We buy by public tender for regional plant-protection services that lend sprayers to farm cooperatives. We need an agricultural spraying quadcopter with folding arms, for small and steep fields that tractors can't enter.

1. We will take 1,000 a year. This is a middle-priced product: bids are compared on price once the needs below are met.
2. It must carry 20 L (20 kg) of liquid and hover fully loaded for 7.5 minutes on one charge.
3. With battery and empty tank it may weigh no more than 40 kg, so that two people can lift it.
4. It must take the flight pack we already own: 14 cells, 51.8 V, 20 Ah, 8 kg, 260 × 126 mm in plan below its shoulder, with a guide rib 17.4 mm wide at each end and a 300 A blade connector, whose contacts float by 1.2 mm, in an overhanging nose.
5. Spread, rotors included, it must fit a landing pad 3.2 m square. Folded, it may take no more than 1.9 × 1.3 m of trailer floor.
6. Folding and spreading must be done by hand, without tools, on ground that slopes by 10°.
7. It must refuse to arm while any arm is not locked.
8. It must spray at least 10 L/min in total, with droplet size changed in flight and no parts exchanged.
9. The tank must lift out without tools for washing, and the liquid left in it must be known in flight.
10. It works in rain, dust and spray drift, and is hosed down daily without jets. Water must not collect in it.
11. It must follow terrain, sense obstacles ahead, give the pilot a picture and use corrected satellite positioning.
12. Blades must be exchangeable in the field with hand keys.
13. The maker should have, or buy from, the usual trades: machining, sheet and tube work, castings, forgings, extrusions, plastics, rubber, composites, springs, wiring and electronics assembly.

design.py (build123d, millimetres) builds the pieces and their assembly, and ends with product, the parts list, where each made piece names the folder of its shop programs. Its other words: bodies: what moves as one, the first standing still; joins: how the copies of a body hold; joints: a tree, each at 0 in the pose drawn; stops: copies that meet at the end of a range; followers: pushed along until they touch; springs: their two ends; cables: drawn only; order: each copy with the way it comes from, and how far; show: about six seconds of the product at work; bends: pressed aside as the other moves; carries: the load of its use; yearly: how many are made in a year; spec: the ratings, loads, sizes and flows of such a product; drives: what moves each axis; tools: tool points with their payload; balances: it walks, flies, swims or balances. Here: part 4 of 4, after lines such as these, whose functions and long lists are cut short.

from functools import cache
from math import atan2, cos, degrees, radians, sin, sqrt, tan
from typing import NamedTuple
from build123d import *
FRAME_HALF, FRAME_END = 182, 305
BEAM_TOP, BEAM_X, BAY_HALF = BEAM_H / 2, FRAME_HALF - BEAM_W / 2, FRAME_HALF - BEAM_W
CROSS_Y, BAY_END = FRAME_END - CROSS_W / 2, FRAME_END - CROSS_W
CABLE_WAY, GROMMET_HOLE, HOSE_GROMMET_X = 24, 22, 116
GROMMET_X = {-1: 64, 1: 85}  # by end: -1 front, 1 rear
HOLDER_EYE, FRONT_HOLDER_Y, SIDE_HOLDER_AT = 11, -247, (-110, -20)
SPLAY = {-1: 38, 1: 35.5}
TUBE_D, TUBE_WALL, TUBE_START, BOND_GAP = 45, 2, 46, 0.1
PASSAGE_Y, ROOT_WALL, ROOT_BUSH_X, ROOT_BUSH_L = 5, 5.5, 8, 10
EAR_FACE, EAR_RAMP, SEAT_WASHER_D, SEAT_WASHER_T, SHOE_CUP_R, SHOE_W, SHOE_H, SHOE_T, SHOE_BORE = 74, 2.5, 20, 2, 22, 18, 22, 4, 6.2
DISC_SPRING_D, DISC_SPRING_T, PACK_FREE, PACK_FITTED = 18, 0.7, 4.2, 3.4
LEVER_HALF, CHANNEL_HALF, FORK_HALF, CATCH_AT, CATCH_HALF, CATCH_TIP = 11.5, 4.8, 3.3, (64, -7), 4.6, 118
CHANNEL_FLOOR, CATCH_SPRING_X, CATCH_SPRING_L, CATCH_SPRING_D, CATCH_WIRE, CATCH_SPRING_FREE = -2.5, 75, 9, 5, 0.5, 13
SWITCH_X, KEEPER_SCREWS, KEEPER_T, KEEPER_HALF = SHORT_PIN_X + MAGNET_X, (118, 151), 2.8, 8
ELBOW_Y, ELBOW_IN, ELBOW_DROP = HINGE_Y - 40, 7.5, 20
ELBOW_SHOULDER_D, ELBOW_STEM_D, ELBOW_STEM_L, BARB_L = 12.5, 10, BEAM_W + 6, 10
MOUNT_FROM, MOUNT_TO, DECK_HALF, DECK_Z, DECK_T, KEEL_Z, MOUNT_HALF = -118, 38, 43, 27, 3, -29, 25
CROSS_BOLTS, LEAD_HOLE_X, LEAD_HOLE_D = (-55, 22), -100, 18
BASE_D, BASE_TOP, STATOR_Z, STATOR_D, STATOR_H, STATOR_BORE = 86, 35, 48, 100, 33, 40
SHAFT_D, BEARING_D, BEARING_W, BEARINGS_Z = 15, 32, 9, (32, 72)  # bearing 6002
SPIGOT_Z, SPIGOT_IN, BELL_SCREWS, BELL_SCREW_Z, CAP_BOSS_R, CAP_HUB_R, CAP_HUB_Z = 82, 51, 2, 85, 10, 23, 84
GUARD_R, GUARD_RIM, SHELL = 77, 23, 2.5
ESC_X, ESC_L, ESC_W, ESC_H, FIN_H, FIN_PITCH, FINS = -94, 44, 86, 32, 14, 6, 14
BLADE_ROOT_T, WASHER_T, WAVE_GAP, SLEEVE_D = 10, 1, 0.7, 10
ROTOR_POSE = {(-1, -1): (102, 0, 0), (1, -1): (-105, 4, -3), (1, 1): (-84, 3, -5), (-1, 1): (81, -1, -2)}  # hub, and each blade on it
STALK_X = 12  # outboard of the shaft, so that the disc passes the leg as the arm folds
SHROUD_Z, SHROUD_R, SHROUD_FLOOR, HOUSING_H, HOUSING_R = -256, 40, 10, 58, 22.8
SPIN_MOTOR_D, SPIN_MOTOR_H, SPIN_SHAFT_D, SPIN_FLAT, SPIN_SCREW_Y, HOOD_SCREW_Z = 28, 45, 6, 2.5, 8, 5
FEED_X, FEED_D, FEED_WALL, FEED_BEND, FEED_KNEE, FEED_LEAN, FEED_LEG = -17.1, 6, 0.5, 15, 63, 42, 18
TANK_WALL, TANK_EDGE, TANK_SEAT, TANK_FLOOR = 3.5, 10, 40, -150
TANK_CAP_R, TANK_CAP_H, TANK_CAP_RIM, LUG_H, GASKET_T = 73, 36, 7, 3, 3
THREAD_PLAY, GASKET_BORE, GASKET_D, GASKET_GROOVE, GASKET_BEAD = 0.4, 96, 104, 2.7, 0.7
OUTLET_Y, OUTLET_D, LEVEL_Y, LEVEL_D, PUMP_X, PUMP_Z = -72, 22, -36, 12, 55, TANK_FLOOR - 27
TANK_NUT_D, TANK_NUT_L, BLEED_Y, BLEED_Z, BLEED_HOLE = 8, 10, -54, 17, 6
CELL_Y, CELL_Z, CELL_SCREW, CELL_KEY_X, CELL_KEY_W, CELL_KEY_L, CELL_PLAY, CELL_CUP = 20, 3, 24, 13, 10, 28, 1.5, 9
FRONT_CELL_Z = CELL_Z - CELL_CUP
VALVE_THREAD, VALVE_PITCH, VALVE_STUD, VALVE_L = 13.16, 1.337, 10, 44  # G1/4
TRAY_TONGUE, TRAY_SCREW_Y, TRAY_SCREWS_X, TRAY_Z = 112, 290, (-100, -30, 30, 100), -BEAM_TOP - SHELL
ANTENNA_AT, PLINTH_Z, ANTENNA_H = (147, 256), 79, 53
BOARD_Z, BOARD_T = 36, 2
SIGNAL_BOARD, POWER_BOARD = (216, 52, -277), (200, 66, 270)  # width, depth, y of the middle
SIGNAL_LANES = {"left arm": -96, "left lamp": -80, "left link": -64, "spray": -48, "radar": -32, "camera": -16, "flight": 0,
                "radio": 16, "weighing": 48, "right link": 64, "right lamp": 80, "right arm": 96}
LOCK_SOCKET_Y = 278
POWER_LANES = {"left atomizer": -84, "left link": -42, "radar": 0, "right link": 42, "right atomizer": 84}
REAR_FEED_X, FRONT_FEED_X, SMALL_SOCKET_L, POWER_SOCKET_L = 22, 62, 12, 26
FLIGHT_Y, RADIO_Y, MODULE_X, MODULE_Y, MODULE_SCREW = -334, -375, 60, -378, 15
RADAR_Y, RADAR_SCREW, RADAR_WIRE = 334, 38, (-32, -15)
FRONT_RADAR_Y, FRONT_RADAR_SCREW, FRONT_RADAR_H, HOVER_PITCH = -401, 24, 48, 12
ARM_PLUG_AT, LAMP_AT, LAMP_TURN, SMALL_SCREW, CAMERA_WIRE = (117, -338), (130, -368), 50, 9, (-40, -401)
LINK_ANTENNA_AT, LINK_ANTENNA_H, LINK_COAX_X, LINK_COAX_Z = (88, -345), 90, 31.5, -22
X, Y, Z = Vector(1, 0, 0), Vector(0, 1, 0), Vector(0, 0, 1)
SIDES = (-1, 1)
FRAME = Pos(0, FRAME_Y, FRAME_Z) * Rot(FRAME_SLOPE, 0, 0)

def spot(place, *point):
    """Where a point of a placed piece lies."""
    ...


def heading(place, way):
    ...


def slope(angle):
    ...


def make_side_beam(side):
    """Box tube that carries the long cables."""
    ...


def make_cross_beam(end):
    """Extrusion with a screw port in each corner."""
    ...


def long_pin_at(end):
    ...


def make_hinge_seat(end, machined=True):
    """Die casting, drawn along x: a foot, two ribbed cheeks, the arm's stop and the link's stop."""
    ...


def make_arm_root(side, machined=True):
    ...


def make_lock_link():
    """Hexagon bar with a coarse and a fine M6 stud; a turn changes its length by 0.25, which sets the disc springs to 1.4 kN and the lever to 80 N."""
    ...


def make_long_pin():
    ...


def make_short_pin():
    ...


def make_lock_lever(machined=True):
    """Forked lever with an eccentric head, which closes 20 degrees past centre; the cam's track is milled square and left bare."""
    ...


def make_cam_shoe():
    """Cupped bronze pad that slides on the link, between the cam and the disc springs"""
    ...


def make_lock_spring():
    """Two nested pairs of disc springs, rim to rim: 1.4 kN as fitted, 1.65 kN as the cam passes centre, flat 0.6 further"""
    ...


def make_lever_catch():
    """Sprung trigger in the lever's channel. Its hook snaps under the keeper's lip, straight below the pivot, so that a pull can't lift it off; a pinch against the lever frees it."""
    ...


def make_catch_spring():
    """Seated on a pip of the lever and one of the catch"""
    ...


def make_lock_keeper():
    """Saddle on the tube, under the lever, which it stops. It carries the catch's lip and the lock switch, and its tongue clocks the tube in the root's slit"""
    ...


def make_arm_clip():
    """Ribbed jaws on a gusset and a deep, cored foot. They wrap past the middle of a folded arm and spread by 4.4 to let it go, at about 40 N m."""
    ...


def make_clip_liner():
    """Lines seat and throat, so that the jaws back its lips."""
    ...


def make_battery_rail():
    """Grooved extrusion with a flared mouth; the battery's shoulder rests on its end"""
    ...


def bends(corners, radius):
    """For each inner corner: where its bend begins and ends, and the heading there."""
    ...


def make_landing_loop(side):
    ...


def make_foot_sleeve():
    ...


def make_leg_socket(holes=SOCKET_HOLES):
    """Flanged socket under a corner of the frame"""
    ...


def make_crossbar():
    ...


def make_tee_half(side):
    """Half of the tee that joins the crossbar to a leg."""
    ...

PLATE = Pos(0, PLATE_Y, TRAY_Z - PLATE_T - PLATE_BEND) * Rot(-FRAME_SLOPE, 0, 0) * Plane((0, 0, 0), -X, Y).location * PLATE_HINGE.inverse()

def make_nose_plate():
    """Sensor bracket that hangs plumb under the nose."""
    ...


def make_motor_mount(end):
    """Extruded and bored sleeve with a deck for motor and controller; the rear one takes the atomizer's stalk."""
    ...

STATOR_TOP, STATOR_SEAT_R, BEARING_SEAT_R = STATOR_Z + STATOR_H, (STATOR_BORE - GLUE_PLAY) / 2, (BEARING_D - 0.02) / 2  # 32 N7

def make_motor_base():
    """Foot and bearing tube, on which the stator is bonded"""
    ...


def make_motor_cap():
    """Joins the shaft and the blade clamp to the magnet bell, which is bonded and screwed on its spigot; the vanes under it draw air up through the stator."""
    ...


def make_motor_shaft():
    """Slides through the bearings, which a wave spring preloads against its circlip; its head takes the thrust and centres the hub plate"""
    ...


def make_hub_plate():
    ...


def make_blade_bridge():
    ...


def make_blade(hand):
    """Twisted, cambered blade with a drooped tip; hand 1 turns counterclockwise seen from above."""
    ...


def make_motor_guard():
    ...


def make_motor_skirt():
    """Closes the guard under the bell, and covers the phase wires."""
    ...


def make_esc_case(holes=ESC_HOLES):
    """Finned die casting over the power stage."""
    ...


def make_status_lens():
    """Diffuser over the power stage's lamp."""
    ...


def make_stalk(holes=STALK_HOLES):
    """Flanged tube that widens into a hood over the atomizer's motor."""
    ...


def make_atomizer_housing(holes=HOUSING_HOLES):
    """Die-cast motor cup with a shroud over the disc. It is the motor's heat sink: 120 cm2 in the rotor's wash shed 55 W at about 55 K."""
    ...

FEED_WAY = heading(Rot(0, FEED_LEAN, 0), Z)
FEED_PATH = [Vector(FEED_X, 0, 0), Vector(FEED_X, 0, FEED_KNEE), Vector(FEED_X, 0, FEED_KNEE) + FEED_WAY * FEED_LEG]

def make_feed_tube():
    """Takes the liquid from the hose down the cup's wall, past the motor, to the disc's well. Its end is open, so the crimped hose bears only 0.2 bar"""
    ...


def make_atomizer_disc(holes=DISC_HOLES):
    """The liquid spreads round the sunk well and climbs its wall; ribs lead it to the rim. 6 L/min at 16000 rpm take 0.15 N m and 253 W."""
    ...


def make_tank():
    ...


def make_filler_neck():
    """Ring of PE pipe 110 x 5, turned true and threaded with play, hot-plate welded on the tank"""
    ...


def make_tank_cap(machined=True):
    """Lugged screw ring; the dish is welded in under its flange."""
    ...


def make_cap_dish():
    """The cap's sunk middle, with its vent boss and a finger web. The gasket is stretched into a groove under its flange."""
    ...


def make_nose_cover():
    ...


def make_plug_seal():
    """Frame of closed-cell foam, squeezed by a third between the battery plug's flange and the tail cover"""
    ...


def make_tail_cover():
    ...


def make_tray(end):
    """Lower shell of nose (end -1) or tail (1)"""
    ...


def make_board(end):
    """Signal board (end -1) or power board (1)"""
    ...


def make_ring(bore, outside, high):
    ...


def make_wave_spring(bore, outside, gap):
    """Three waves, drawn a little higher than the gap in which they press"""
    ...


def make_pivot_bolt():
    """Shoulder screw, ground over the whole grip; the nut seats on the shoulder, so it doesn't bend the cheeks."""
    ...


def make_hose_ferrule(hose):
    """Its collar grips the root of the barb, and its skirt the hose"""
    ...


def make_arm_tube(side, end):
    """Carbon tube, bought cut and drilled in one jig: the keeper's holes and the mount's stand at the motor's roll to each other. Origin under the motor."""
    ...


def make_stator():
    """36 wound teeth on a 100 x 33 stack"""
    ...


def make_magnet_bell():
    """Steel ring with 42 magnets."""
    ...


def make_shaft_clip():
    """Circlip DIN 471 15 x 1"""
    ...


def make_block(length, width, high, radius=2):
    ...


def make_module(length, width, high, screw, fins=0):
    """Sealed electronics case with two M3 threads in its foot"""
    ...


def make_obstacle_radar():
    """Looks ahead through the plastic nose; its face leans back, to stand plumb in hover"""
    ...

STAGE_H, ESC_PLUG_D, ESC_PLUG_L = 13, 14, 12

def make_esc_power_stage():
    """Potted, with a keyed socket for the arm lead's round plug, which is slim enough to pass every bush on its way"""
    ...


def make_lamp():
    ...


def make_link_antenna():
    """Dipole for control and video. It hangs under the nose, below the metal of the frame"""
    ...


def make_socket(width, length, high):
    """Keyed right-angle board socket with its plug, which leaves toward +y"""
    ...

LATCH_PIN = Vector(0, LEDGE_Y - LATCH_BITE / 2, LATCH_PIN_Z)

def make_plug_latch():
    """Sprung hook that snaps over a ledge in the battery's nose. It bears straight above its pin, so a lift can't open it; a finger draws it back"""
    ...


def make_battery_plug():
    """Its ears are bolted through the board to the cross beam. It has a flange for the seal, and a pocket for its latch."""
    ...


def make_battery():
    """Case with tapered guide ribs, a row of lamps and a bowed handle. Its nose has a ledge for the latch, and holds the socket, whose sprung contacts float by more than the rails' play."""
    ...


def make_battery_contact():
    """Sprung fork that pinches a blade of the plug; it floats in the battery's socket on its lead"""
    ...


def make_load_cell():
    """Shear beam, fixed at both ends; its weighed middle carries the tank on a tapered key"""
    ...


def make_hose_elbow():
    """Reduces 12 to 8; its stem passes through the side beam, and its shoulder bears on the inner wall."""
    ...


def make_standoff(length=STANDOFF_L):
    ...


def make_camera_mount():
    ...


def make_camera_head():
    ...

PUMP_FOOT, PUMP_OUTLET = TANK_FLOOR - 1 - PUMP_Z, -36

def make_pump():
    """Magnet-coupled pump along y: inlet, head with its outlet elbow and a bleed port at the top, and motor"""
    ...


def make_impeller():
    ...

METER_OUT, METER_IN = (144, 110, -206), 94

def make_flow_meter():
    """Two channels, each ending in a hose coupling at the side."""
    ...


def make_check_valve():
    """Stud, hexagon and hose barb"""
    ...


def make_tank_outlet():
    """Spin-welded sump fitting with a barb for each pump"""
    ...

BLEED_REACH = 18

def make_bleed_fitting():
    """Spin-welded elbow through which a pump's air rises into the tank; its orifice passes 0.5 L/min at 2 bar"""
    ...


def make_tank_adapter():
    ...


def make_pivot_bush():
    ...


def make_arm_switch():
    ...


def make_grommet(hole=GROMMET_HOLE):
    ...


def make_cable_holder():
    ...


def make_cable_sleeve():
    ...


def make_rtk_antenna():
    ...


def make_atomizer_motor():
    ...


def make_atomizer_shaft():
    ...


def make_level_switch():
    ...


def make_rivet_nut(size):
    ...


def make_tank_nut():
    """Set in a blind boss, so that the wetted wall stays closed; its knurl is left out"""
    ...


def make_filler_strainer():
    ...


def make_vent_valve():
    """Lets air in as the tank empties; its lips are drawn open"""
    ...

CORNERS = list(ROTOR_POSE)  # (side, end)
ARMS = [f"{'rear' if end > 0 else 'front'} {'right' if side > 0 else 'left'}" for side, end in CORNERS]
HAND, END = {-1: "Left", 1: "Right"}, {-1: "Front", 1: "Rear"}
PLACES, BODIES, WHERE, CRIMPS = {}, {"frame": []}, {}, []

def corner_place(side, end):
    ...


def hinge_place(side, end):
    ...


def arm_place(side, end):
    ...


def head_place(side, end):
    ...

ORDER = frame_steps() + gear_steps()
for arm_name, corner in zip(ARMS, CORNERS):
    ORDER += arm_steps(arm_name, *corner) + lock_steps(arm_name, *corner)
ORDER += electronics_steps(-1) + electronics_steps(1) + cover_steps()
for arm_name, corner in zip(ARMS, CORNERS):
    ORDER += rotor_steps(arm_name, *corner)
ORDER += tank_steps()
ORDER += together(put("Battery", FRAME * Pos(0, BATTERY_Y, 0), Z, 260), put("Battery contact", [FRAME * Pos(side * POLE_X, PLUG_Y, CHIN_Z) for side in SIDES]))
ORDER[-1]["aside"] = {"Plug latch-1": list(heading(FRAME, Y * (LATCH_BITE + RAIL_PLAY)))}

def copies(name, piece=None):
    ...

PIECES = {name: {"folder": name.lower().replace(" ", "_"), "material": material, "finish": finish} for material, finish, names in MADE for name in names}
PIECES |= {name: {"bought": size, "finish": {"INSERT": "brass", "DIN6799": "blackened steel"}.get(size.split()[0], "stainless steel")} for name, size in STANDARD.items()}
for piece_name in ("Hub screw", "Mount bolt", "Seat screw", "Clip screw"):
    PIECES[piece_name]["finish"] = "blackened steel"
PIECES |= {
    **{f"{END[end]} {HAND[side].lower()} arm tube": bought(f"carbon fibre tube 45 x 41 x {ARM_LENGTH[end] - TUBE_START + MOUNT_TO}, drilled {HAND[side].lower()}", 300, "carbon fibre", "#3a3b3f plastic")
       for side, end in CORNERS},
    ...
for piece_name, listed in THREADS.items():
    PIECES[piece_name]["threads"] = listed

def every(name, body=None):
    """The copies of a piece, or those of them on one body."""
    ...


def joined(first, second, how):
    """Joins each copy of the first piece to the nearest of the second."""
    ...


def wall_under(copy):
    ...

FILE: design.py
JOINS = [join for pair in [
    ("Cable sleeve", "side beam", "glue"), ("Clip liner", "Arm clip", "glue"), ("Pivot bush", "arm root", "press"), ("Arm magnet", "Lock lever", "glue"),
    ("Arm switch", "Lock keeper", "glue"), ("Root bush", "arm root", "glue"), ("Cap dish", "Tank cap", "weld"), ("Cap gasket", "Cap dish", "snap"), ("Bleed fitting", "Tank", "weld"),
    ("arm tube", "arm root", "clamp"),  # bonded as well
    ("motor mount", "arm tube", "glue"), ("Lead bush", "motor mount", "glue"), ("Bearing outer ring", "Motor base", "press"), ("Bearing inner ring", "Motor shaft", "press"),
    ("Stator", "Motor base", "glue"), ("Magnet bell", "Motor cap", "glue"), ("Motor shaft", "Motor cap", "press"), ("Shaft clip", "Motor shaft", "snap"),
    ("Pin clip", "Long pin", "snap"), ("ESC power stage", "ESC case", "glue"), ("Status lens", "ESC case", "glue"), ("Feed tube", "Atomizer housing", "glue"),
    *[(f"{kind} socket", " board", "solder") for kind in ("Signal", "Spray", "Link", "Power")], ("Battery plug", "Power board", "solder"),
    ("Cover insert", "Nose tray", "press"), ("Tank nut", "Tank", "press"),  # knurled, and set in hot
    ("Level switch", "Tank", "snap"), ("Vent valve", "Cap dish", "snap"),  # their rubber is drawn as squeezed
    ("Damper pad", "Nose tray", "glue"), ("Flight controller", "Damper pad", "glue"), ("Filler neck", "Tank", "weld"), ("Tank outlet", "Tank", "weld")] for join in joined(*pair)]
for fitting, how in (("Rivet nut M3", "crimp"), ("Rivet nut M4", "crimp"),  # drawn without head and bulge
                     ("Grommet", "snap"), ("Cable holder", "glue")):
    JOINS += [[copy, wall_under(copy), how] for copy in every(fitting)]
JOINS += CRIMPS
# The tank lifts out without tools; two of the load cells' keys stand in its cups and locate it. The battery rests on its rails, latched to the bolted plug.
JOINS += [["Tank-1", cell, "rests"] for cell in every("Load cell")] + [["Battery-1", rail, "rests"] for rail in every("Battery rail")]
JOINS += [[copy, f"{HAND[1 if WHERE[copy].position.X > 0 else -1]} landing loop-1", "press"] for copy in every("Foot sleeve")]  # stretched on

LEVER_FREE, LEVER_OPEN, LINK_OPEN, CATCH_OPEN, BLADE_FORWARD, BLADE_BACK = 88, 91.5, {-1: 20.8, 1: 20.2}, 17.5, 123, 107.3
SHOE_TRAVEL, WASHER_TRAVEL, LATCH_OPEN = [-0.6, 2], [0, 1], 7.4
JOINTS, STOPS, DRIVES, FOLLOWERS, SPRINGS = [], [], [], [], []


def hinge_joint(name, on, moves, where, axis=Z, **words):
    JOINTS.append({"name": name, "type": "hinge", "on": on, "moves": moves, "at": list(where.position), "axis": list(heading(where, axis)), **words})


def rider_joint(body, on, pair, travel, toward):
    """A piece that slides on the lock's link as far as the other of the pair lets it."""
    where = WHERE[pair[0]]
    JOINTS.append({"name": body, "type": "slide", "on": on, "moves": body, "at": list(where.position), "axis": list(heading(where, Z)), "range": travel})
    FOLLOWERS.append({"joint": body, "between": pair, "toward": toward})


def sprung(copy, start, finish, length):
    SPRINGS.append({"copy": copy, "from": [start, list(WHERE[copy].position)], "to": [finish, list(spot(WHERE[copy], 0, 0, length))]})


def driven_joint(body, on, fixed, moving, axis, rated, peak, rpm, **words):
    (output,) = every(moving, body)
    hinge_joint(body, on, body, WHERE[output], axis, **words)
    DRIVES.append({"joint": body, "by": [f"{fixed}-{output.rpartition('-')[2]}", output], "rated": rated, "peak": peak, "speed": 6 * rpm, "brake": False})


def arm_joints(name, side, end):
    arm, link, lever, rotor, fold = (f"{name} {part}" for part in ("arm", "link", "lever", "rotor", "fold"))
    number, hand, (turn, *lags) = ARMS.index(name) + 1, side * end, ROTOR_POSE[side, end]
    (root,), (tube,), seat = every("arm root", arm), every("arm tube", arm), every("hinge seat")[number - 1]
    bar, handle, trigger, keeper, shoe, seat_washer = (f"{piece}-{number}" for piece in ("Lock link", "Lock lever", "Lever catch", "Lock keeper", "Cam shoe", "Seat washer"))
    catch = f"{name} catch"
    stowed = {rotor: -turn * hand, f"{name} blade A": 90 * hand - lags[0], f"{name} blade B": -90 * hand - lags[1]}
    hinge_joint(fold, "frame", arm, hinge_place(side, end), -Z, range=[0, 90 + SPLAY[end]], after={catch: CATCH_OPEN, lever: LEVER_FREE, link: LINK_OPEN[end], **stowed}, holds_by=[seat_washer, root])
    hinge_joint(link, "frame", link, corner_place(side, end) * Pos(*long_pin_at(end), 0), range=[0, LINK_OPEN[end]], after={catch: CATCH_OPEN, lever: LEVER_FREE}, holds_by=[seat_washer, root])
    hinge_joint(lever, link, lever, WHERE[handle], range=[0, LEVER_OPEN], after={catch: CATCH_OPEN}, holds_by=[trigger, keeper])
    hinge_joint(catch, lever, catch, WHERE[handle] * Pos(CATCH_AT), range=[0, CATCH_OPEN])
    rider_joint(f"{name} shoe", link, [shoe, handle], SHOE_TRAVEL, 1)
    rider_joint(f"{name} washer", link, [seat_washer, root], WASHER_TRAVEL, -1)
    sprung(f"Lock spring-{number}", f"{name} washer", f"{name} shoe", PACK_FITTED)
    sprung(f"Catch spring-{number}", lever, catch, CATCH_SPRING_L)
    STOPS.extend({"joint": joint, "at": at, "between": pair} for joint, at, pair in (
        (fold, 0, [root, seat]), (fold, 90 + SPLAY[end], [tube, f"Clip liner-{number}"]), (link, 0, [bar, root]), (link, LINK_OPEN[end], [bar, seat]),
        (lever, 0, [handle, keeper]), (lever, LEVER_OPEN, [handle, bar]), (catch, 0, [trigger, handle]), (catch, CATCH_OPEN, [trigger, handle])))
    driven_joint(rotor, arm, "Stator", "Magnet bell", Z * hand, 10, 18, 2100)
    for letter, lag, washer in zip("AB", lags, every("Blade washer", rotor)):
        (blade,) = BODIES[f"{name} blade {letter}"]
        hinge_joint(f"{name} blade {letter}", rotor, f"{name} blade {letter}", WHERE[blade], range=sorted([hand * BLADE_FORWARD - lag, -hand * BLADE_BACK - lag]), holds_by=[washer, blade])
    if end > 0:
        driven_joint(f"{name} disc", arm, "Atomizer motor", "Atomizer shaft", Z, 0.16, 0.25, 16000)


for arm_name, corner in zip(ARMS, CORNERS):
    arm_joints(arm_name, *corner)
for hand_name in ("left", "right"):
    driven_joint(f"{hand_name} impeller", "frame", "Pump", "Impeller", Y, 0.055, 0.1, 12000)
driven_joint("camera", "frame", "Camera mount", "Camera head", -X, 0.08, 0.2, 10, range=[-15, 90])
hinge_joint("battery latch", "frame", "battery latch", WHERE["Plug latch-1"] * Pos(LATCH_PIN), -X, range=[0, LATCH_OPEN], holds_by=["Plug latch-1", "Battery plug-1"])


# ---------------------------------------------------------------- cables and hoses

def via(where, *points, body="frame"):
    return [(body, spot(where, *point)) for point in points]


def cable(d, way, finish="black rubber"):
    """A cable along straight runs, bent at a little over three diameters; a bend ends on the body of the next point."""
    bodies, points = [body for body, _ in way], [point for _, point in way]
    through = [(bodies[0], points[0], (points[1] - points[0]).normalized())]
    for k, (start, into, end, out) in enumerate(bends(points, 3.1 * d), 1):
        through += [(bodies[k], start, into), (bodies[k + 1], end, out)]
    through.append((bodies[-1], points[-1], (points[-1] - points[-2]).normalized()))
    return {"d": d, "finish": finish, "through": [[body, list(point), list(way)] for body, point, way in through]}


def in_frame(d, *points, finish="black rubber"):
    return cable(d, via(FRAME, *points), finish)


HOSE = "white plastic"
SIGNAL_Z, FEED_Z, BOARD_EDGE = BOARD_Z + BOARD_T + 4, BOARD_Z + BOARD_T + 7, POWER_BOARD[2] + POWER_BOARD[1] / 2
STAGE_Z, EYE_Z = DECK_Z + ESC_H - SHELL - STAGE_H, -BEAM_TOP - HOLDER_EYE
# Ways through a side beam, x and z: the front feed arches over the cable sleeves, and link and coaxial cable pass under them.
FEED_LANE, LINK_LANE, COAX_LANE, FEED_ARCH = (166.5, 11.5), (168.5, -15), (173, -14), 18
STALK_LANE = 1.5


def slack(phase, hand):
    """Three loose turns in an arm's tube, which hold over 60 of slack for the fold."""
    return [spot(Rot(hand * (phase + 90 * k), 0, 0), 200 + 28 * k, 16, 0) for k in range(14)]


def arm_cables(name, side, end):
    arm, tube, head, hand = f"{name} arm", arm_place(side, end), head_place(side, end), side * end
    grommet, edge = GROMMET_X[end], (POWER_BOARD if end > 0 else SIGNAL_BOARD)[0] / 2

    def inboard(*points):
        return via(FRAME, *[(side * x, end * y, z) for x, y, z in points])

    def past_hinge(y, z, to=150):
        """A lane through the root's passage, y toward the lock and z up from its middle."""
        return via(tube, (2, PASSAGE_Y + y, hand * z)) + via(tube, (to, PASSAGE_Y + y, hand * z), body=arm)

    if end > 0:
        feed = [(REAR_FEED_X, BOARD_EDGE, FEED_Z), (REAR_FEED_X, 340, FEED_Z), (grommet, 340, -2)]
    else:
        feed = [(ARM_PLUG_AT[0] - 18, -ARM_PLUG_AT[1], -2), (grommet, -ARM_PLUG_AT[1], -2)]
    runs = [cable(10, inboard(*feed, (grommet, CROSS_Y, -2.5)) + past_hinge(0, -4.5) + via(tube, *slack(270, hand), body=arm)
                  + via(head, (LEAD_HOLE_X - 40, 0, 0), (LEAD_HOLE_X + 1, 0, 0), (LEAD_HOLE_X + 1, 0, STAGE_Z - ESC_PLUG_L), body=arm)),
            cable(2, inboard((edge, LOCK_SOCKET_Y, SIGNAL_Z), (edge + 10, LOCK_SOCKET_Y, SIGNAL_Z), (edge + 10, 314, SIGNAL_Z), (grommet + 3.5, 314, 4.5), (grommet + 3.5, CROSS_Y + 14, 4.5), (BAY_HALF - 5, CROSS_Y + 8.5, 0))
                  + past_hinge(8, -0.5, 80) + via(tube, (105, 12, -hand * 12), (SWITCH_X, 10, -hand * 12), (SWITCH_X, 12, 0), (SWITCH_X, TUBE_D / 2, 0), body=arm))]
    runs += [cable(3.5, via(head, (-86, y, STAGE_Z), (-86, y, DECK_Z + 3), (-46, y, DECK_Z + 3), (-46, y, STATOR_Z - 3.8), body=arm)) for y in (-4.5, 0, 4.5)]
    if end > 0:
        stalk, floor = head * Pos(STALK_X, 0, 0), SHROUD_Z + SHROUD_FLOOR + SHELL
        elbow, (x, y, z), lane = (side * (FRAME_HALF + ELBOW_IN), ELBOW_Y), METER_OUT, POWER_LANES["right atomizer"]
        runs += [cable(4, inboard((lane, BOARD_EDGE, SIGNAL_Z), (lane, 320, SIGNAL_Z), (grommet - 1, 320, 5), (grommet - 1, CROSS_Y + 6.5, 5)) + past_hinge(6.5, 4, 80)
                       + via(tube, (105, 14, hand * 9), (165, 14, hand * 9), *slack(0, hand), body=arm) + via(stalk, (-97, hand * 12, 6), (STALK_LANE, hand * 4.6, 6), (STALK_LANE, hand * 7.4, floor + SPIN_MOTOR_H), body=arm)),
                 cable(8, inboard((FRAME_HALF - ELBOW_STEM_L - BARB_L, ELBOW_Y, 0), (HOSE_GROMMET_X, ELBOW_Y, 0), (HOSE_GROMMET_X, CROSS_Y, 6)) + past_hinge(-1, 5) + via(tube, *slack(90, hand), body=arm)
                       + via(stalk, (-97, -hand * 11, 8), (STALK_LANE, -hand * 2, 8), (STALK_LANE, 0, SHROUD_Z + FEED_KNEE + (STALK_LANE - FEED_X) / slope(FEED_LEAN)), FEED_PATH[2] + Z * SHROUD_Z, body=arm), HOSE),
                 in_frame(12, (side * x, y + 16, z), (side * x, y + 32, z), (*elbow, z + 6), (*elbow, -ELBOW_DROP), finish=HOSE)]
    return runs


def from_signal_board(lane, *points):
    x = SIGNAL_LANES[lane]
    return via(FRAME, (x, -BOARD_EDGE, SIGNAL_Z), (x, points[0], SIGNAL_Z), *points[1:])


def side_cables(side):
    hand, plug_y, lamp, outlet_z = HAND[side].lower(), ARM_PLUG_AT[1], (side * LAMP_AT[0], LAMP_AT[1]), PUMP_Z + PUMP_OUTLET

    def run(d, *points, finish="black rubber"):
        return in_frame(d, *[(side * x, y, z) for x, y, z in points], finish=finish)

    (feed_x, feed_z), (link_x, link_z), (coax_x, coax_z) = FEED_LANE, LINK_LANE, COAX_LANE
    arches = [(feed_x, y, z) for y, z in ((337, 9), (CROSS_Y, FEED_ARCH), (ELBOW_Y, feed_z), (-ELBOW_Y, feed_z), (-CROSS_Y, FEED_ARCH), (plug_y, 2))]
    return [run(10, (FRONT_FEED_X, BOARD_EDGE, FEED_Z), (FRONT_FEED_X, 337, FEED_Z), *arches, (ARM_PLUG_AT[0] + 18, plug_y, 2)),
            run(5, (42, BOARD_EDGE, SIGNAL_Z), (42, 354, SIGNAL_Z), (80, 354, link_z), (116, 323, link_z), (link_x, 323, link_z), (link_x, -322, link_z), (64, -322, SIGNAL_Z), (64, -BOARD_EDGE, SIGNAL_Z)),
            run(3, (*ANTENNA_AT, PLINTH_Z - 11), (*ANTENNA_AT, 42), (168, 290, 42), (coax_x, 317, 40), (coax_x, 317, coax_z), (coax_x, -326, coax_z), (142, -358, coax_z),
                (95, RADIO_Y - 6, 0), (17, RADIO_Y - 6, 6), (17, RADIO_Y - 6, -12)),
            run(3, (*LINK_ANTENNA_AT, TRAY_Z), *[(*at, LINK_COAX_Z) for at in (LINK_ANTENNA_AT, (LINK_COAX_X, LINK_ANTENNA_AT[1]), (LINK_COAX_X, RADIO_Y + 5), (22, RADIO_Y + 5))]),
            cable(3, from_signal_board(f"{hand} arm", -328, (side * 106, plug_y, 26), (side * 106, plug_y, 8))),
            cable(3, from_signal_board(f"{hand} lamp", -350, (*lamp, 18), (*lamp, TRAY_Z))),
            in_frame(2.5, *[(side * (BAY_HALF - HOLDER_EYE), y, z) for y, z in ((CELL_Y, CELL_Z - 10), (CELL_Y, SIDE_HOLDER_AT[1]), (-215, SIDE_HOLDER_AT[1]))],
                     *[(MODULE_X + side * 1.5, y, z) for y, z in ((-215, EYE_Z - 1), (MODULE_Y, EYE_Z - 1), (MODULE_Y, -BEAM_TOP))]),
            run(3, (PUMP_X - 21, 60, PUMP_Z), (10, 60, PUMP_Z), (10, 36, TANK_FLOOR - 18), (10, 14, TANK_FLOOR - 18)),
            run(6, (PUMP_X, BLEED_Y + BLEED_REACH, PUMP_Z + BLEED_Z), (PUMP_X, -12 - BARB_L, PUMP_Z + BLEED_Z), finish=HOSE),
            run(12, (PUMP_X, OUTLET_Y + 24, PUMP_Z), (PUMP_X, -30, PUMP_Z), finish=HOSE),
            run(12, (PUMP_X, 28, outlet_z), (PUMP_X, METER_IN - VALVE_L, outlet_z), finish=HOSE)]


CABLES = [run for name, corner in zip(ARMS, CORNERS) for run in arm_cables(name, *corner)] + side_cables(-1) + side_cables(1) + [
    *[cable(3, from_signal_board(lane, y, (SIGNAL_LANES[lane], y, z))) for lane, y, z in (
        ("flight", FLIGHT_Y + 10, -7), ("radio", RADIO_Y + 8, -12), ("spray", MODULE_Y + 8, -12), ("weighing", MODULE_Y + 8, -12))],
    cable(3, from_signal_board("radar", -350, (-28, -380, 8), (-28, FRONT_RADAR_Y + 9.5, 8))),
    cable(3, from_signal_board("camera", -340, (-40, -365, 8), (*CAMERA_WIRE, 8), (*CAMERA_WIRE, -46)) + via(FRAME * PLATE, (20, 50, 26), (20, 40, 26))),
    cable(3, via(FRAME, *[(x, RADIO_Y - 12, z) for x, z in ((8, -12), (8, 2), (-CAMERA_WIRE[0], 2))], *[(-CAMERA_WIRE[0], CAMERA_WIRE[1], z) for z in (-10, -46)])
          + via(FRAME * PLATE, (-20, 50, 26), (-20, 40, 26))),
    in_frame(3, (0, BOARD_EDGE, SIGNAL_Z), *[(x, RADAR_Y + RADAR_WIRE[1], z) for x, z in ((0, SIGNAL_Z), (RADAR_WIRE[0], 5), (RADAR_WIRE[0], TRAY_Z))]),
    in_frame(2.5, (0, -222, FRONT_CELL_Z - 10), (0, -222, -26), (MODULE_X, -222, EYE_Z + 1.6), (MODULE_X, MODULE_Y + 3, EYE_Z + 1.6), (MODULE_X, MODULE_Y + 3, -BEAM_TOP)),
    in_frame(6, (0, 3, TANK_FLOOR - 25), (0, 3, TANK_FLOOR - 55), (0, -110, TANK_FLOOR - 55), (-MODULE_X, -220, EYE_Z), (-MODULE_X, -FRAME_END, EYE_Z),
             (-MODULE_X, MODULE_Y, -56), (-MODULE_X, MODULE_Y, -BEAM_TOP)),
    in_frame(3, (0, METER_IN, TANK_FLOOR - 18), (0, 14, TANK_FLOOR - 18)),
    in_frame(3, (0, LEVEL_Y + 9, TANK_FLOOR - 12), (0, -8, TANK_FLOOR - 12))]


def flow(inlet, outlet, bore):
    return {"of": "water", "bar": 2, "in": list(inlet), "out": list(outlet), "bore": bore}


FLOWS = [flow(spot(FRAME, side * a[0], *a[1:]), spot(FRAME, side * b[0], *b[1:]), 5) for side in SIDES for a, b in (
    ((0, OUTLET_Y, TANK_FLOOR), (PUMP_X, OUTLET_Y + 22, PUMP_Z)), ((PUMP_X, -28, PUMP_Z), (PUMP_X, 26, PUMP_Z + PUMP_OUTLET)),
    ((PUMP_X, METER_IN - VALVE_L + 2, PUMP_Z + PUMP_OUTLET), (METER_OUT[0], METER_OUT[1] + 14, METER_OUT[2])))]
FLOWS += [flow(spot(tube, FEED_PATH[2] - FEED_WAY * 2), spot(tube, FEED_X, 0, 2), 4) for tube in PLACES["Feed tube"]]
THRUSTS = [{"on": hub, "newtons": 250, "way": list(heading(WHERE[hub], Z)), "at": list(WHERE[hub].position)} for hub in every("Hub plate")]  # at 2100 rpm
ROTORS = [f"{name} rotor" for name in ARMS]
SPRAYERS = [drive["joint"] for drive in DRIVES if drive["joint"].endswith(("disc", "impeller"))]
FOLDS = [joint for joint in JOINTS if joint["name"].endswith("fold")]
FOLDED = {joint["name"]: joint["range"][1] for joint in FOLDS}
RELEASED = {name: angle for joint in FOLDS for name, angle in joint["after"].items() if not name.endswith(("link", "catch"))}
PINCHED = {f"{name} catch": CATCH_OPEN for name in ARMS}
UNHOOKED = {name: angle for joint in FOLDS for name, angle in joint["after"].items() if name.endswith("link")}

if __name__ == "__main__":
    assembly = Compound(children=[
        *copies("Left side beam", make_side_beam(-1)),  # Left side beam
        *copies("Right side beam", make_side_beam(1)),  # Right side beam
        *copies("Front cross beam", make_cross_beam(-1)),  # Front cross beam
        *copies("Rear cross beam", make_cross_beam(1)),  # Rear cross beam
        *copies("Front hinge seat", make_hinge_seat(-1)),  # Front hinge seat
        *copies("Rear hinge seat", make_hinge_seat(1)),  # Rear hinge seat
        *copies("Left arm root", make_arm_root(-1)),  # Left arm root
        *copies("Right arm root", make_arm_root(1)),  # Right arm root
        *copies("Lock link", make_lock_link()),  # Lock link
        *copies("Long pin", make_long_pin()),  # Long pin
        *copies("Short pin", make_short_pin()),  # Short pin
        *copies("Lock lever", make_lock_lever()),  # Lock lever
        *copies("Lever catch", make_lever_catch()),  # Lever catch
        *copies("Catch spring", make_catch_spring()),  # Catch spring
        *copies("Lock keeper", make_lock_keeper()),  # Lock keeper
        *copies("Cam shoe", make_cam_shoe()),  # Cam shoe
        *copies("Plug seal", make_plug_seal()),  # Plug seal
        *copies("Arm clip", make_arm_clip()),  # Arm clip
        *copies("Clip liner", make_clip_liner()),  # Clip liner
        *copies("Battery rail", make_battery_rail()),  # Battery rail
        *copies("Foot sleeve", make_foot_sleeve()),  # Foot sleeve
        *copies("Leg socket", make_leg_socket()),  # Leg socket
        *copies("Crossbar", make_crossbar()),  # Crossbar
        *copies("Nose plate", make_nose_plate()),  # Nose plate
        *copies("Motor base", make_motor_base()),  # Motor base
        *copies("Motor cap", make_motor_cap()),  # Motor cap
        *copies("Motor shaft", make_motor_shaft()),  # Motor shaft
        *copies("Hub plate", make_hub_plate()),  # Hub plate
        *copies("Blade bridge", make_blade_bridge()),  # Blade bridge
        *copies("Motor guard", make_motor_guard()),  # Motor guard
        *copies("Motor skirt", make_motor_skirt()),  # Motor skirt
        *copies("ESC case", make_esc_case()),  # ESC case
        *copies("Status lens", make_status_lens()),  # Status lens
        *copies("Stalk", make_stalk()),  # Stalk
        *copies("Feed tube", make_feed_tube()),  # Feed tube
        *copies("Atomizer housing", make_atomizer_housing()),  # Atomizer housing
        *copies("Atomizer disc", make_atomizer_disc()),  # Atomizer disc
        *copies("Tank", make_tank()),  # Tank
        *copies("Filler neck", make_filler_neck()),  # Filler neck
        *copies("Tank cap", make_tank_cap()),  # Tank cap
        *copies("Cap dish", make_cap_dish()),  # Cap dish
        *copies("Nose cover", make_nose_cover()),  # Nose cover
        *copies("Tail cover", make_tail_cover()),  # Tail cover
        *copies("Left landing loop", make_landing_loop(-1)),  # Left landing loop
        *copies("Right landing loop", make_landing_loop(1)),  # Right landing loop
        *copies("Left tee half", make_tee_half(-1)),  # Left tee half
        *copies("Right tee half", make_tee_half(1)),  # Right tee half
        *copies("Front motor mount", make_motor_mount(-1)),  # Front motor mount
        *copies("Rear motor mount", make_motor_mount(1)),  # Rear motor mount
        *copies("CCW blade", make_blade(1)),  # CCW blade
        *copies("CW blade", make_blade(-1)),  # CW blade
        *copies("Nose tray", make_tray(-1)),  # Nose tray
        *copies("Tail tray", make_tray(1)),  # Tail tray
        *copies("Signal board", make_board(-1)),  # Signal board
        *copies("Power board", make_board(1)),  # Power board
        *copies("Front left arm tube", make_arm_tube(-1, -1)),  # Front left arm tube
        *copies("Front right arm tube", make_arm_tube(1, -1)),  # Front right arm tube
        *copies("Rear left arm tube", make_arm_tube(-1, 1)),  # Rear left arm tube
        *copies("Rear right arm tube", make_arm_tube(1, 1)),  # Rear right arm tube
        *copies("Lock spring", make_lock_spring()),  # Lock spring
        *copies("Seat washer", make_ring(SHOE_BORE, SEAT_WASHER_D, SEAT_WASHER_T)),  # Seat washer
        *copies("Pivot bolt", make_pivot_bolt()),  # Pivot bolt
        *copies("Blade spring", make_wave_spring(SLEEVE_D + 0.5, 20, WAVE_GAP)),  # Blade spring
        *copies("Bearing spring", make_wave_spring(SHAFT_D + 0.3, 20, SPIGOT_Z - STATOR_TOP)),  # Bearing spring
        *copies("Stator", make_stator()),  # Stator
        *copies("Magnet bell", make_magnet_bell()),  # Magnet bell
        *copies("Lamp", make_lamp()),  # Lamp
        *copies("Battery plug", make_battery_plug()),  # Battery plug
        *copies("Battery", make_battery()),  # Battery
        *copies("Battery contact", make_battery_contact()),  # Battery contact
        *copies("Plug latch", make_plug_latch()),  # Plug latch
        *copies("Load cell", make_load_cell()),  # Load cell
        *copies("Camera mount", make_camera_mount()),  # Camera mount
        *copies("Camera head", make_camera_head()),  # Camera head
        *copies("Pump", make_pump()),  # Pump
        *copies("Impeller", make_impeller()),  # Impeller
        *copies("Flow meter", make_flow_meter()),  # Flow meter
        *copies("Tank outlet", make_tank_outlet()),  # Tank outlet
        *copies("Tank adapter", make_tank_adapter()),  # Tank adapter
        *copies("Pivot bush", make_pivot_bush()),  # Pivot bush
        *copies("Arm switch", make_arm_switch()),  # Arm switch
        *copies("RTK antenna", make_rtk_antenna()),  # RTK antenna
        *copies("Link antenna", make_link_antenna()),  # Link antenna
        *copies("Atomizer motor", make_atomizer_motor()),  # Atomizer motor
        *copies("Atomizer shaft", make_atomizer_shaft()),  # Atomizer shaft
        *copies("Level switch", make_level_switch()),  # Level switch
        *copies("Tank nut", make_tank_nut()),  # Tank nut
        *copies("Filler strainer", make_filler_strainer()),  # Filler strainer
        *copies("Vent valve", make_vent_valve()),  # Vent valve
        *copies("Check valve", make_check_valve()),  # Check valve
        *copies("Cable holder", make_cable_holder()),  # Cable holder
        *copies("Shaft clip", make_shaft_clip()),  # Shaft clip
        *copies("Rivet nut M3", make_rivet_nut(3)),  # Rivet nut M3
        *copies("Rivet nut M4", make_rivet_nut(4)),  # Rivet nut M4
        *copies("Grommet", make_grommet()),  # Grommet
        *copies("Root bush", make_ring(CABLE_WAY - 2, CABLE_WAY, ROOT_BUSH_L)),  # Root bush
        *copies("Cable sleeve", make_cable_sleeve()),  # Cable sleeve
        *copies("Hose elbow", make_hose_elbow()),  # Hose elbow
        *copies("Bleed fitting", make_bleed_fitting()),  # Bleed fitting
        *copies("Hose ferrule 12", make_hose_ferrule(12)),  # Hose ferrule 12

        *copies("Hose ferrule 8", make_hose_ferrule(8)),  # Hose ferrule 8
        *copies("Hose ferrule 6", make_hose_ferrule(6)),  # Hose ferrule 6
        *copies("Bearing inner ring", make_ring(SHAFT_D, 20.4, BEARING_W)),  # Bearing inner ring
        *copies("Bearing outer ring", make_ring(20.6, BEARING_D, BEARING_W)),  # Bearing outer ring
        *copies("Blade sleeve", make_ring(6.2, SLEEVE_D, BLADE_ROOT_T + 2 * WASHER_T + WAVE_GAP)),  # Blade sleeve
        *copies("Blade washer", make_ring(SLEEVE_D + 0.2, 28, WASHER_T)),  # Blade washer
        *copies("Standoff", make_standoff()),  # Standoff
        *copies("Plug spacer", make_ring(4.3, 9, BOARD_Z - BEAM_TOP)),  # Plug spacer
        *copies("Lead bush", make_ring(15, LEAD_HOLE_D, 9)),  # Lead bush
        *copies("Board spacer", make_ring(3.2, 7, BOARD_Z - BEAM_TOP)),  # Board spacer
        *copies("Cap gasket", make_ring(GASKET_BORE, GASKET_D, GASKET_T)),  # Cap gasket
        *copies("ESC power stage", make_esc_power_stage()),  # ESC power stage
        *copies("Damper pad", make_block(50, 44, 3)),  # Damper pad
        *copies("Flight controller", make_block(54, 48, 20, 5)),  # Flight controller
        *copies("Radar", make_module(90, 48, 24, RADAR_SCREW)),  # Radar
        *copies("Obstacle radar", make_obstacle_radar()),  # Obstacle radar
        *copies("Radio", make_module(44, 30, 18, MODULE_SCREW, 5)),  # Radio
        *copies("Spray controller", make_module(48, 34, 18, MODULE_SCREW)),  # Spray controller
        *copies("Weighing unit", make_module(48, 34, 18, MODULE_SCREW)),  # Weighing unit
        *copies("Arm plug", make_module(36, 20, 38, SMALL_SCREW)),  # Arm plug
        *copies("Signal socket", make_socket(12, SMALL_SOCKET_L, 8)),  # Signal socket
        *copies("Spray socket", make_socket(15, SMALL_SOCKET_L, 7)),  # Spray socket
        *copies("Link socket", make_socket(11, SMALL_SOCKET_L, 10)),  # Link socket
        *copies("Power socket", make_socket(24, POWER_SOCKET_L, 14)),  # Power socket
        *copies("Seat screw"),  # Seat screw
        *copies("Pivot washer"),  # Pivot washer
        *copies("Pivot nut"),  # Pivot nut
        *copies("Root bolt"),  # Root bolt
        *copies("Root nut"),  # Root nut
        *copies("Pin clip"),  # Pin clip
        *copies("Catch screw"),  # Catch screw
        *copies("Catch nut"),  # Catch nut
        *copies("Clip screw"),  # Clip screw
        *copies("Rail screw"),  # Rail screw
        *copies("Cell screw"),  # Cell screw
        *copies("Socket screw"),  # Socket screw
        *copies("Leg bolt"),  # Leg bolt
        *copies("Leg nut"),  # Leg nut
        *copies("Tee screw"),  # Tee screw
        *copies("Tee nut"),  # Tee nut
        *copies("Plate screw"),  # Plate screw
        *copies("Plate nut"),  # Plate nut
        *copies("Camera screw"),  # Camera screw
        *copies("Tray screw"),  # Tray screw
        *copies("Unit screw"),  # Unit screw
        *copies("Board screw"),  # Board screw
        *copies("Cover screw"),  # Cover screw
        *copies("Cover insert"),  # Cover insert
        *copies("Antenna nut"),  # Antenna nut
        *copies("Mount bolt"),  # Mount bolt
        *copies("Mount nut"),  # Mount nut
        *copies("Motor screw"),  # Motor screw
        *copies("Guard screw"),  # Guard screw
        *copies("Skirt screw"),  # Skirt screw
        *copies("ESC screw"),  # ESC screw
        *copies("Hub screw"),  # Hub screw
        *copies("Blade screw"),  # Blade screw
        *copies("Keeper screw"),  # Keeper screw
        *copies("Bell screw"),  # Bell screw
        *copies("Plug screw"),  # Plug screw
        *copies("Elbow nut"),  # Elbow nut
        *copies("Arm magnet"),  # Arm magnet
        *copies("Stalk screw"),  # Stalk screw
        *copies("Hood screw"),  # Hood screw
        *copies("Atomizer screw"),  # Atomizer screw
        *copies("Disc nut"),  # Disc nut
        *copies("Tank screw"),  # Tank screw
    ])

product = {
    "name": "Agricultural spraying quadcopter, 20 L",
    "yearly": 1000,
    "pieces": PIECES,
    "bodies": BODIES,
    "joins": JOINS,
    "joints": JOINTS,
    "stops": STOPS,
    "drives": DRIVES,
    "followers": FOLLOWERS,
    "springs": SPRINGS,
    "bends": [[liner, tube] for liner, tube in zip(every("Clip liner"), every("arm tube"))],
    "tools": [{"on": "Tank-1", "at": list(spot(FRAME, 0, -50, 20)), "payload_kg": 20}],
    "carries": [{"on": ["Tank-1"], "newtons": 200}],
    "balances": True,  # it flies
    # 51.8 V rail: battery, its own switch and fuse, blade plug, power board; 110 A in hover, 320 A for seconds.
    #   Rotors, 28 A each and 77 A for seconds: power socket, 10 mm cable (2 x 6 mm2 and CAN), ESC, three phase wires, stator.
    #   The front pair goes through the side beams to the arm plugs in the nose. The ESCs need no encoder or brake.
    #   Atomizer motors, 6.2 A each, with built-in drivers: 10 A fuse, spray socket, 4 mm cable through the rear arms.
    #   Pumps, 1.6 A each: 5 A fuse, left 5 mm link, signal board, spray controller, 6 mm harness, tank adapter.
    # Two 12 V rails and the lamps' 11.1 V rail, 1 A each: 5 A fuse, right 5 mm link, and for each a fused 100 V converter on the signal board.
    #   Flight, 0.8 A: flight controller, and radio with coaxial cables to the two RTK antennas, the two link antennas and, for video, the camera. The lamps' rail backs it up.
    #   Sensors, 0.85 A: obstacle radar, camera, weighing unit (with three load cells) and front lock switches, and back over the link
    #   to ground radar and rear lock switches. Each has a resettable fuse.
    #   Lamps, 0.9 A: two fused and switched sockets. Being 1 V lower, this rail takes no flight load until the flight rail fails.
    #   Flow meter and level switch plug into the tank adapter. Both boards are coated; the trays, motor guards and atomizer cups drain.
    # Stop: the battery's switch cuts all drives, the remote disarms them, and a lock lever that isn't shut on its keeper blocks arming.
    # Liquid, 6 L/min a side: outlet, pump, check valve, flow meter, elbow, arm hose, feed tube, disc. The check valves hold the tank's head of 0.05 bar,
    # and each pump's air rises into the tank through its bleed hose.
    # Hoses are drawn to the tips of their barbs; each goes on over its barb, inside its ferrule
    "cables": CABLES,
    # Machine screws without a locknut, and the links' studs, have a locking patch. What is screwed on (links, levers,
    # valves, standoffs, the cap) is brought in straight
    "order": ORDER,
    # By hand the arms are folded and spread one side at a time, with the battery in; it then stands on a slope of 12 degrees throughout.
    "show": [
        {"move": PINCHED, "seconds": 0.2},
        {"move": RELEASED, "seconds": 0.8},
        {"move": UNHOOKED, "seconds": 0.2},
        {"move": FOLDED, "seconds": 1},
        {"move": dict.fromkeys(FOLDED, 0), "seconds": 1},
        {"move": dict.fromkeys(UNHOOKED, 0), "seconds": 0.2},
        {"move": dict.fromkeys(RELEASED, 0), "seconds": 0.8},
        {"move": dict.fromkeys(PINCHED, 0), "seconds": 0.2},
        {"move": {**dict.fromkeys(ROTORS, 1800), **dict.fromkeys(SPRAYERS, 3600), "camera": 60}, "seconds": 4, "steady": True}],
    "spec": {"grams": 33200, "volts": 51.8, "watts": 5700, "run_hours": 0.125, "flows": FLOWS, "loads": THRUSTS},
}
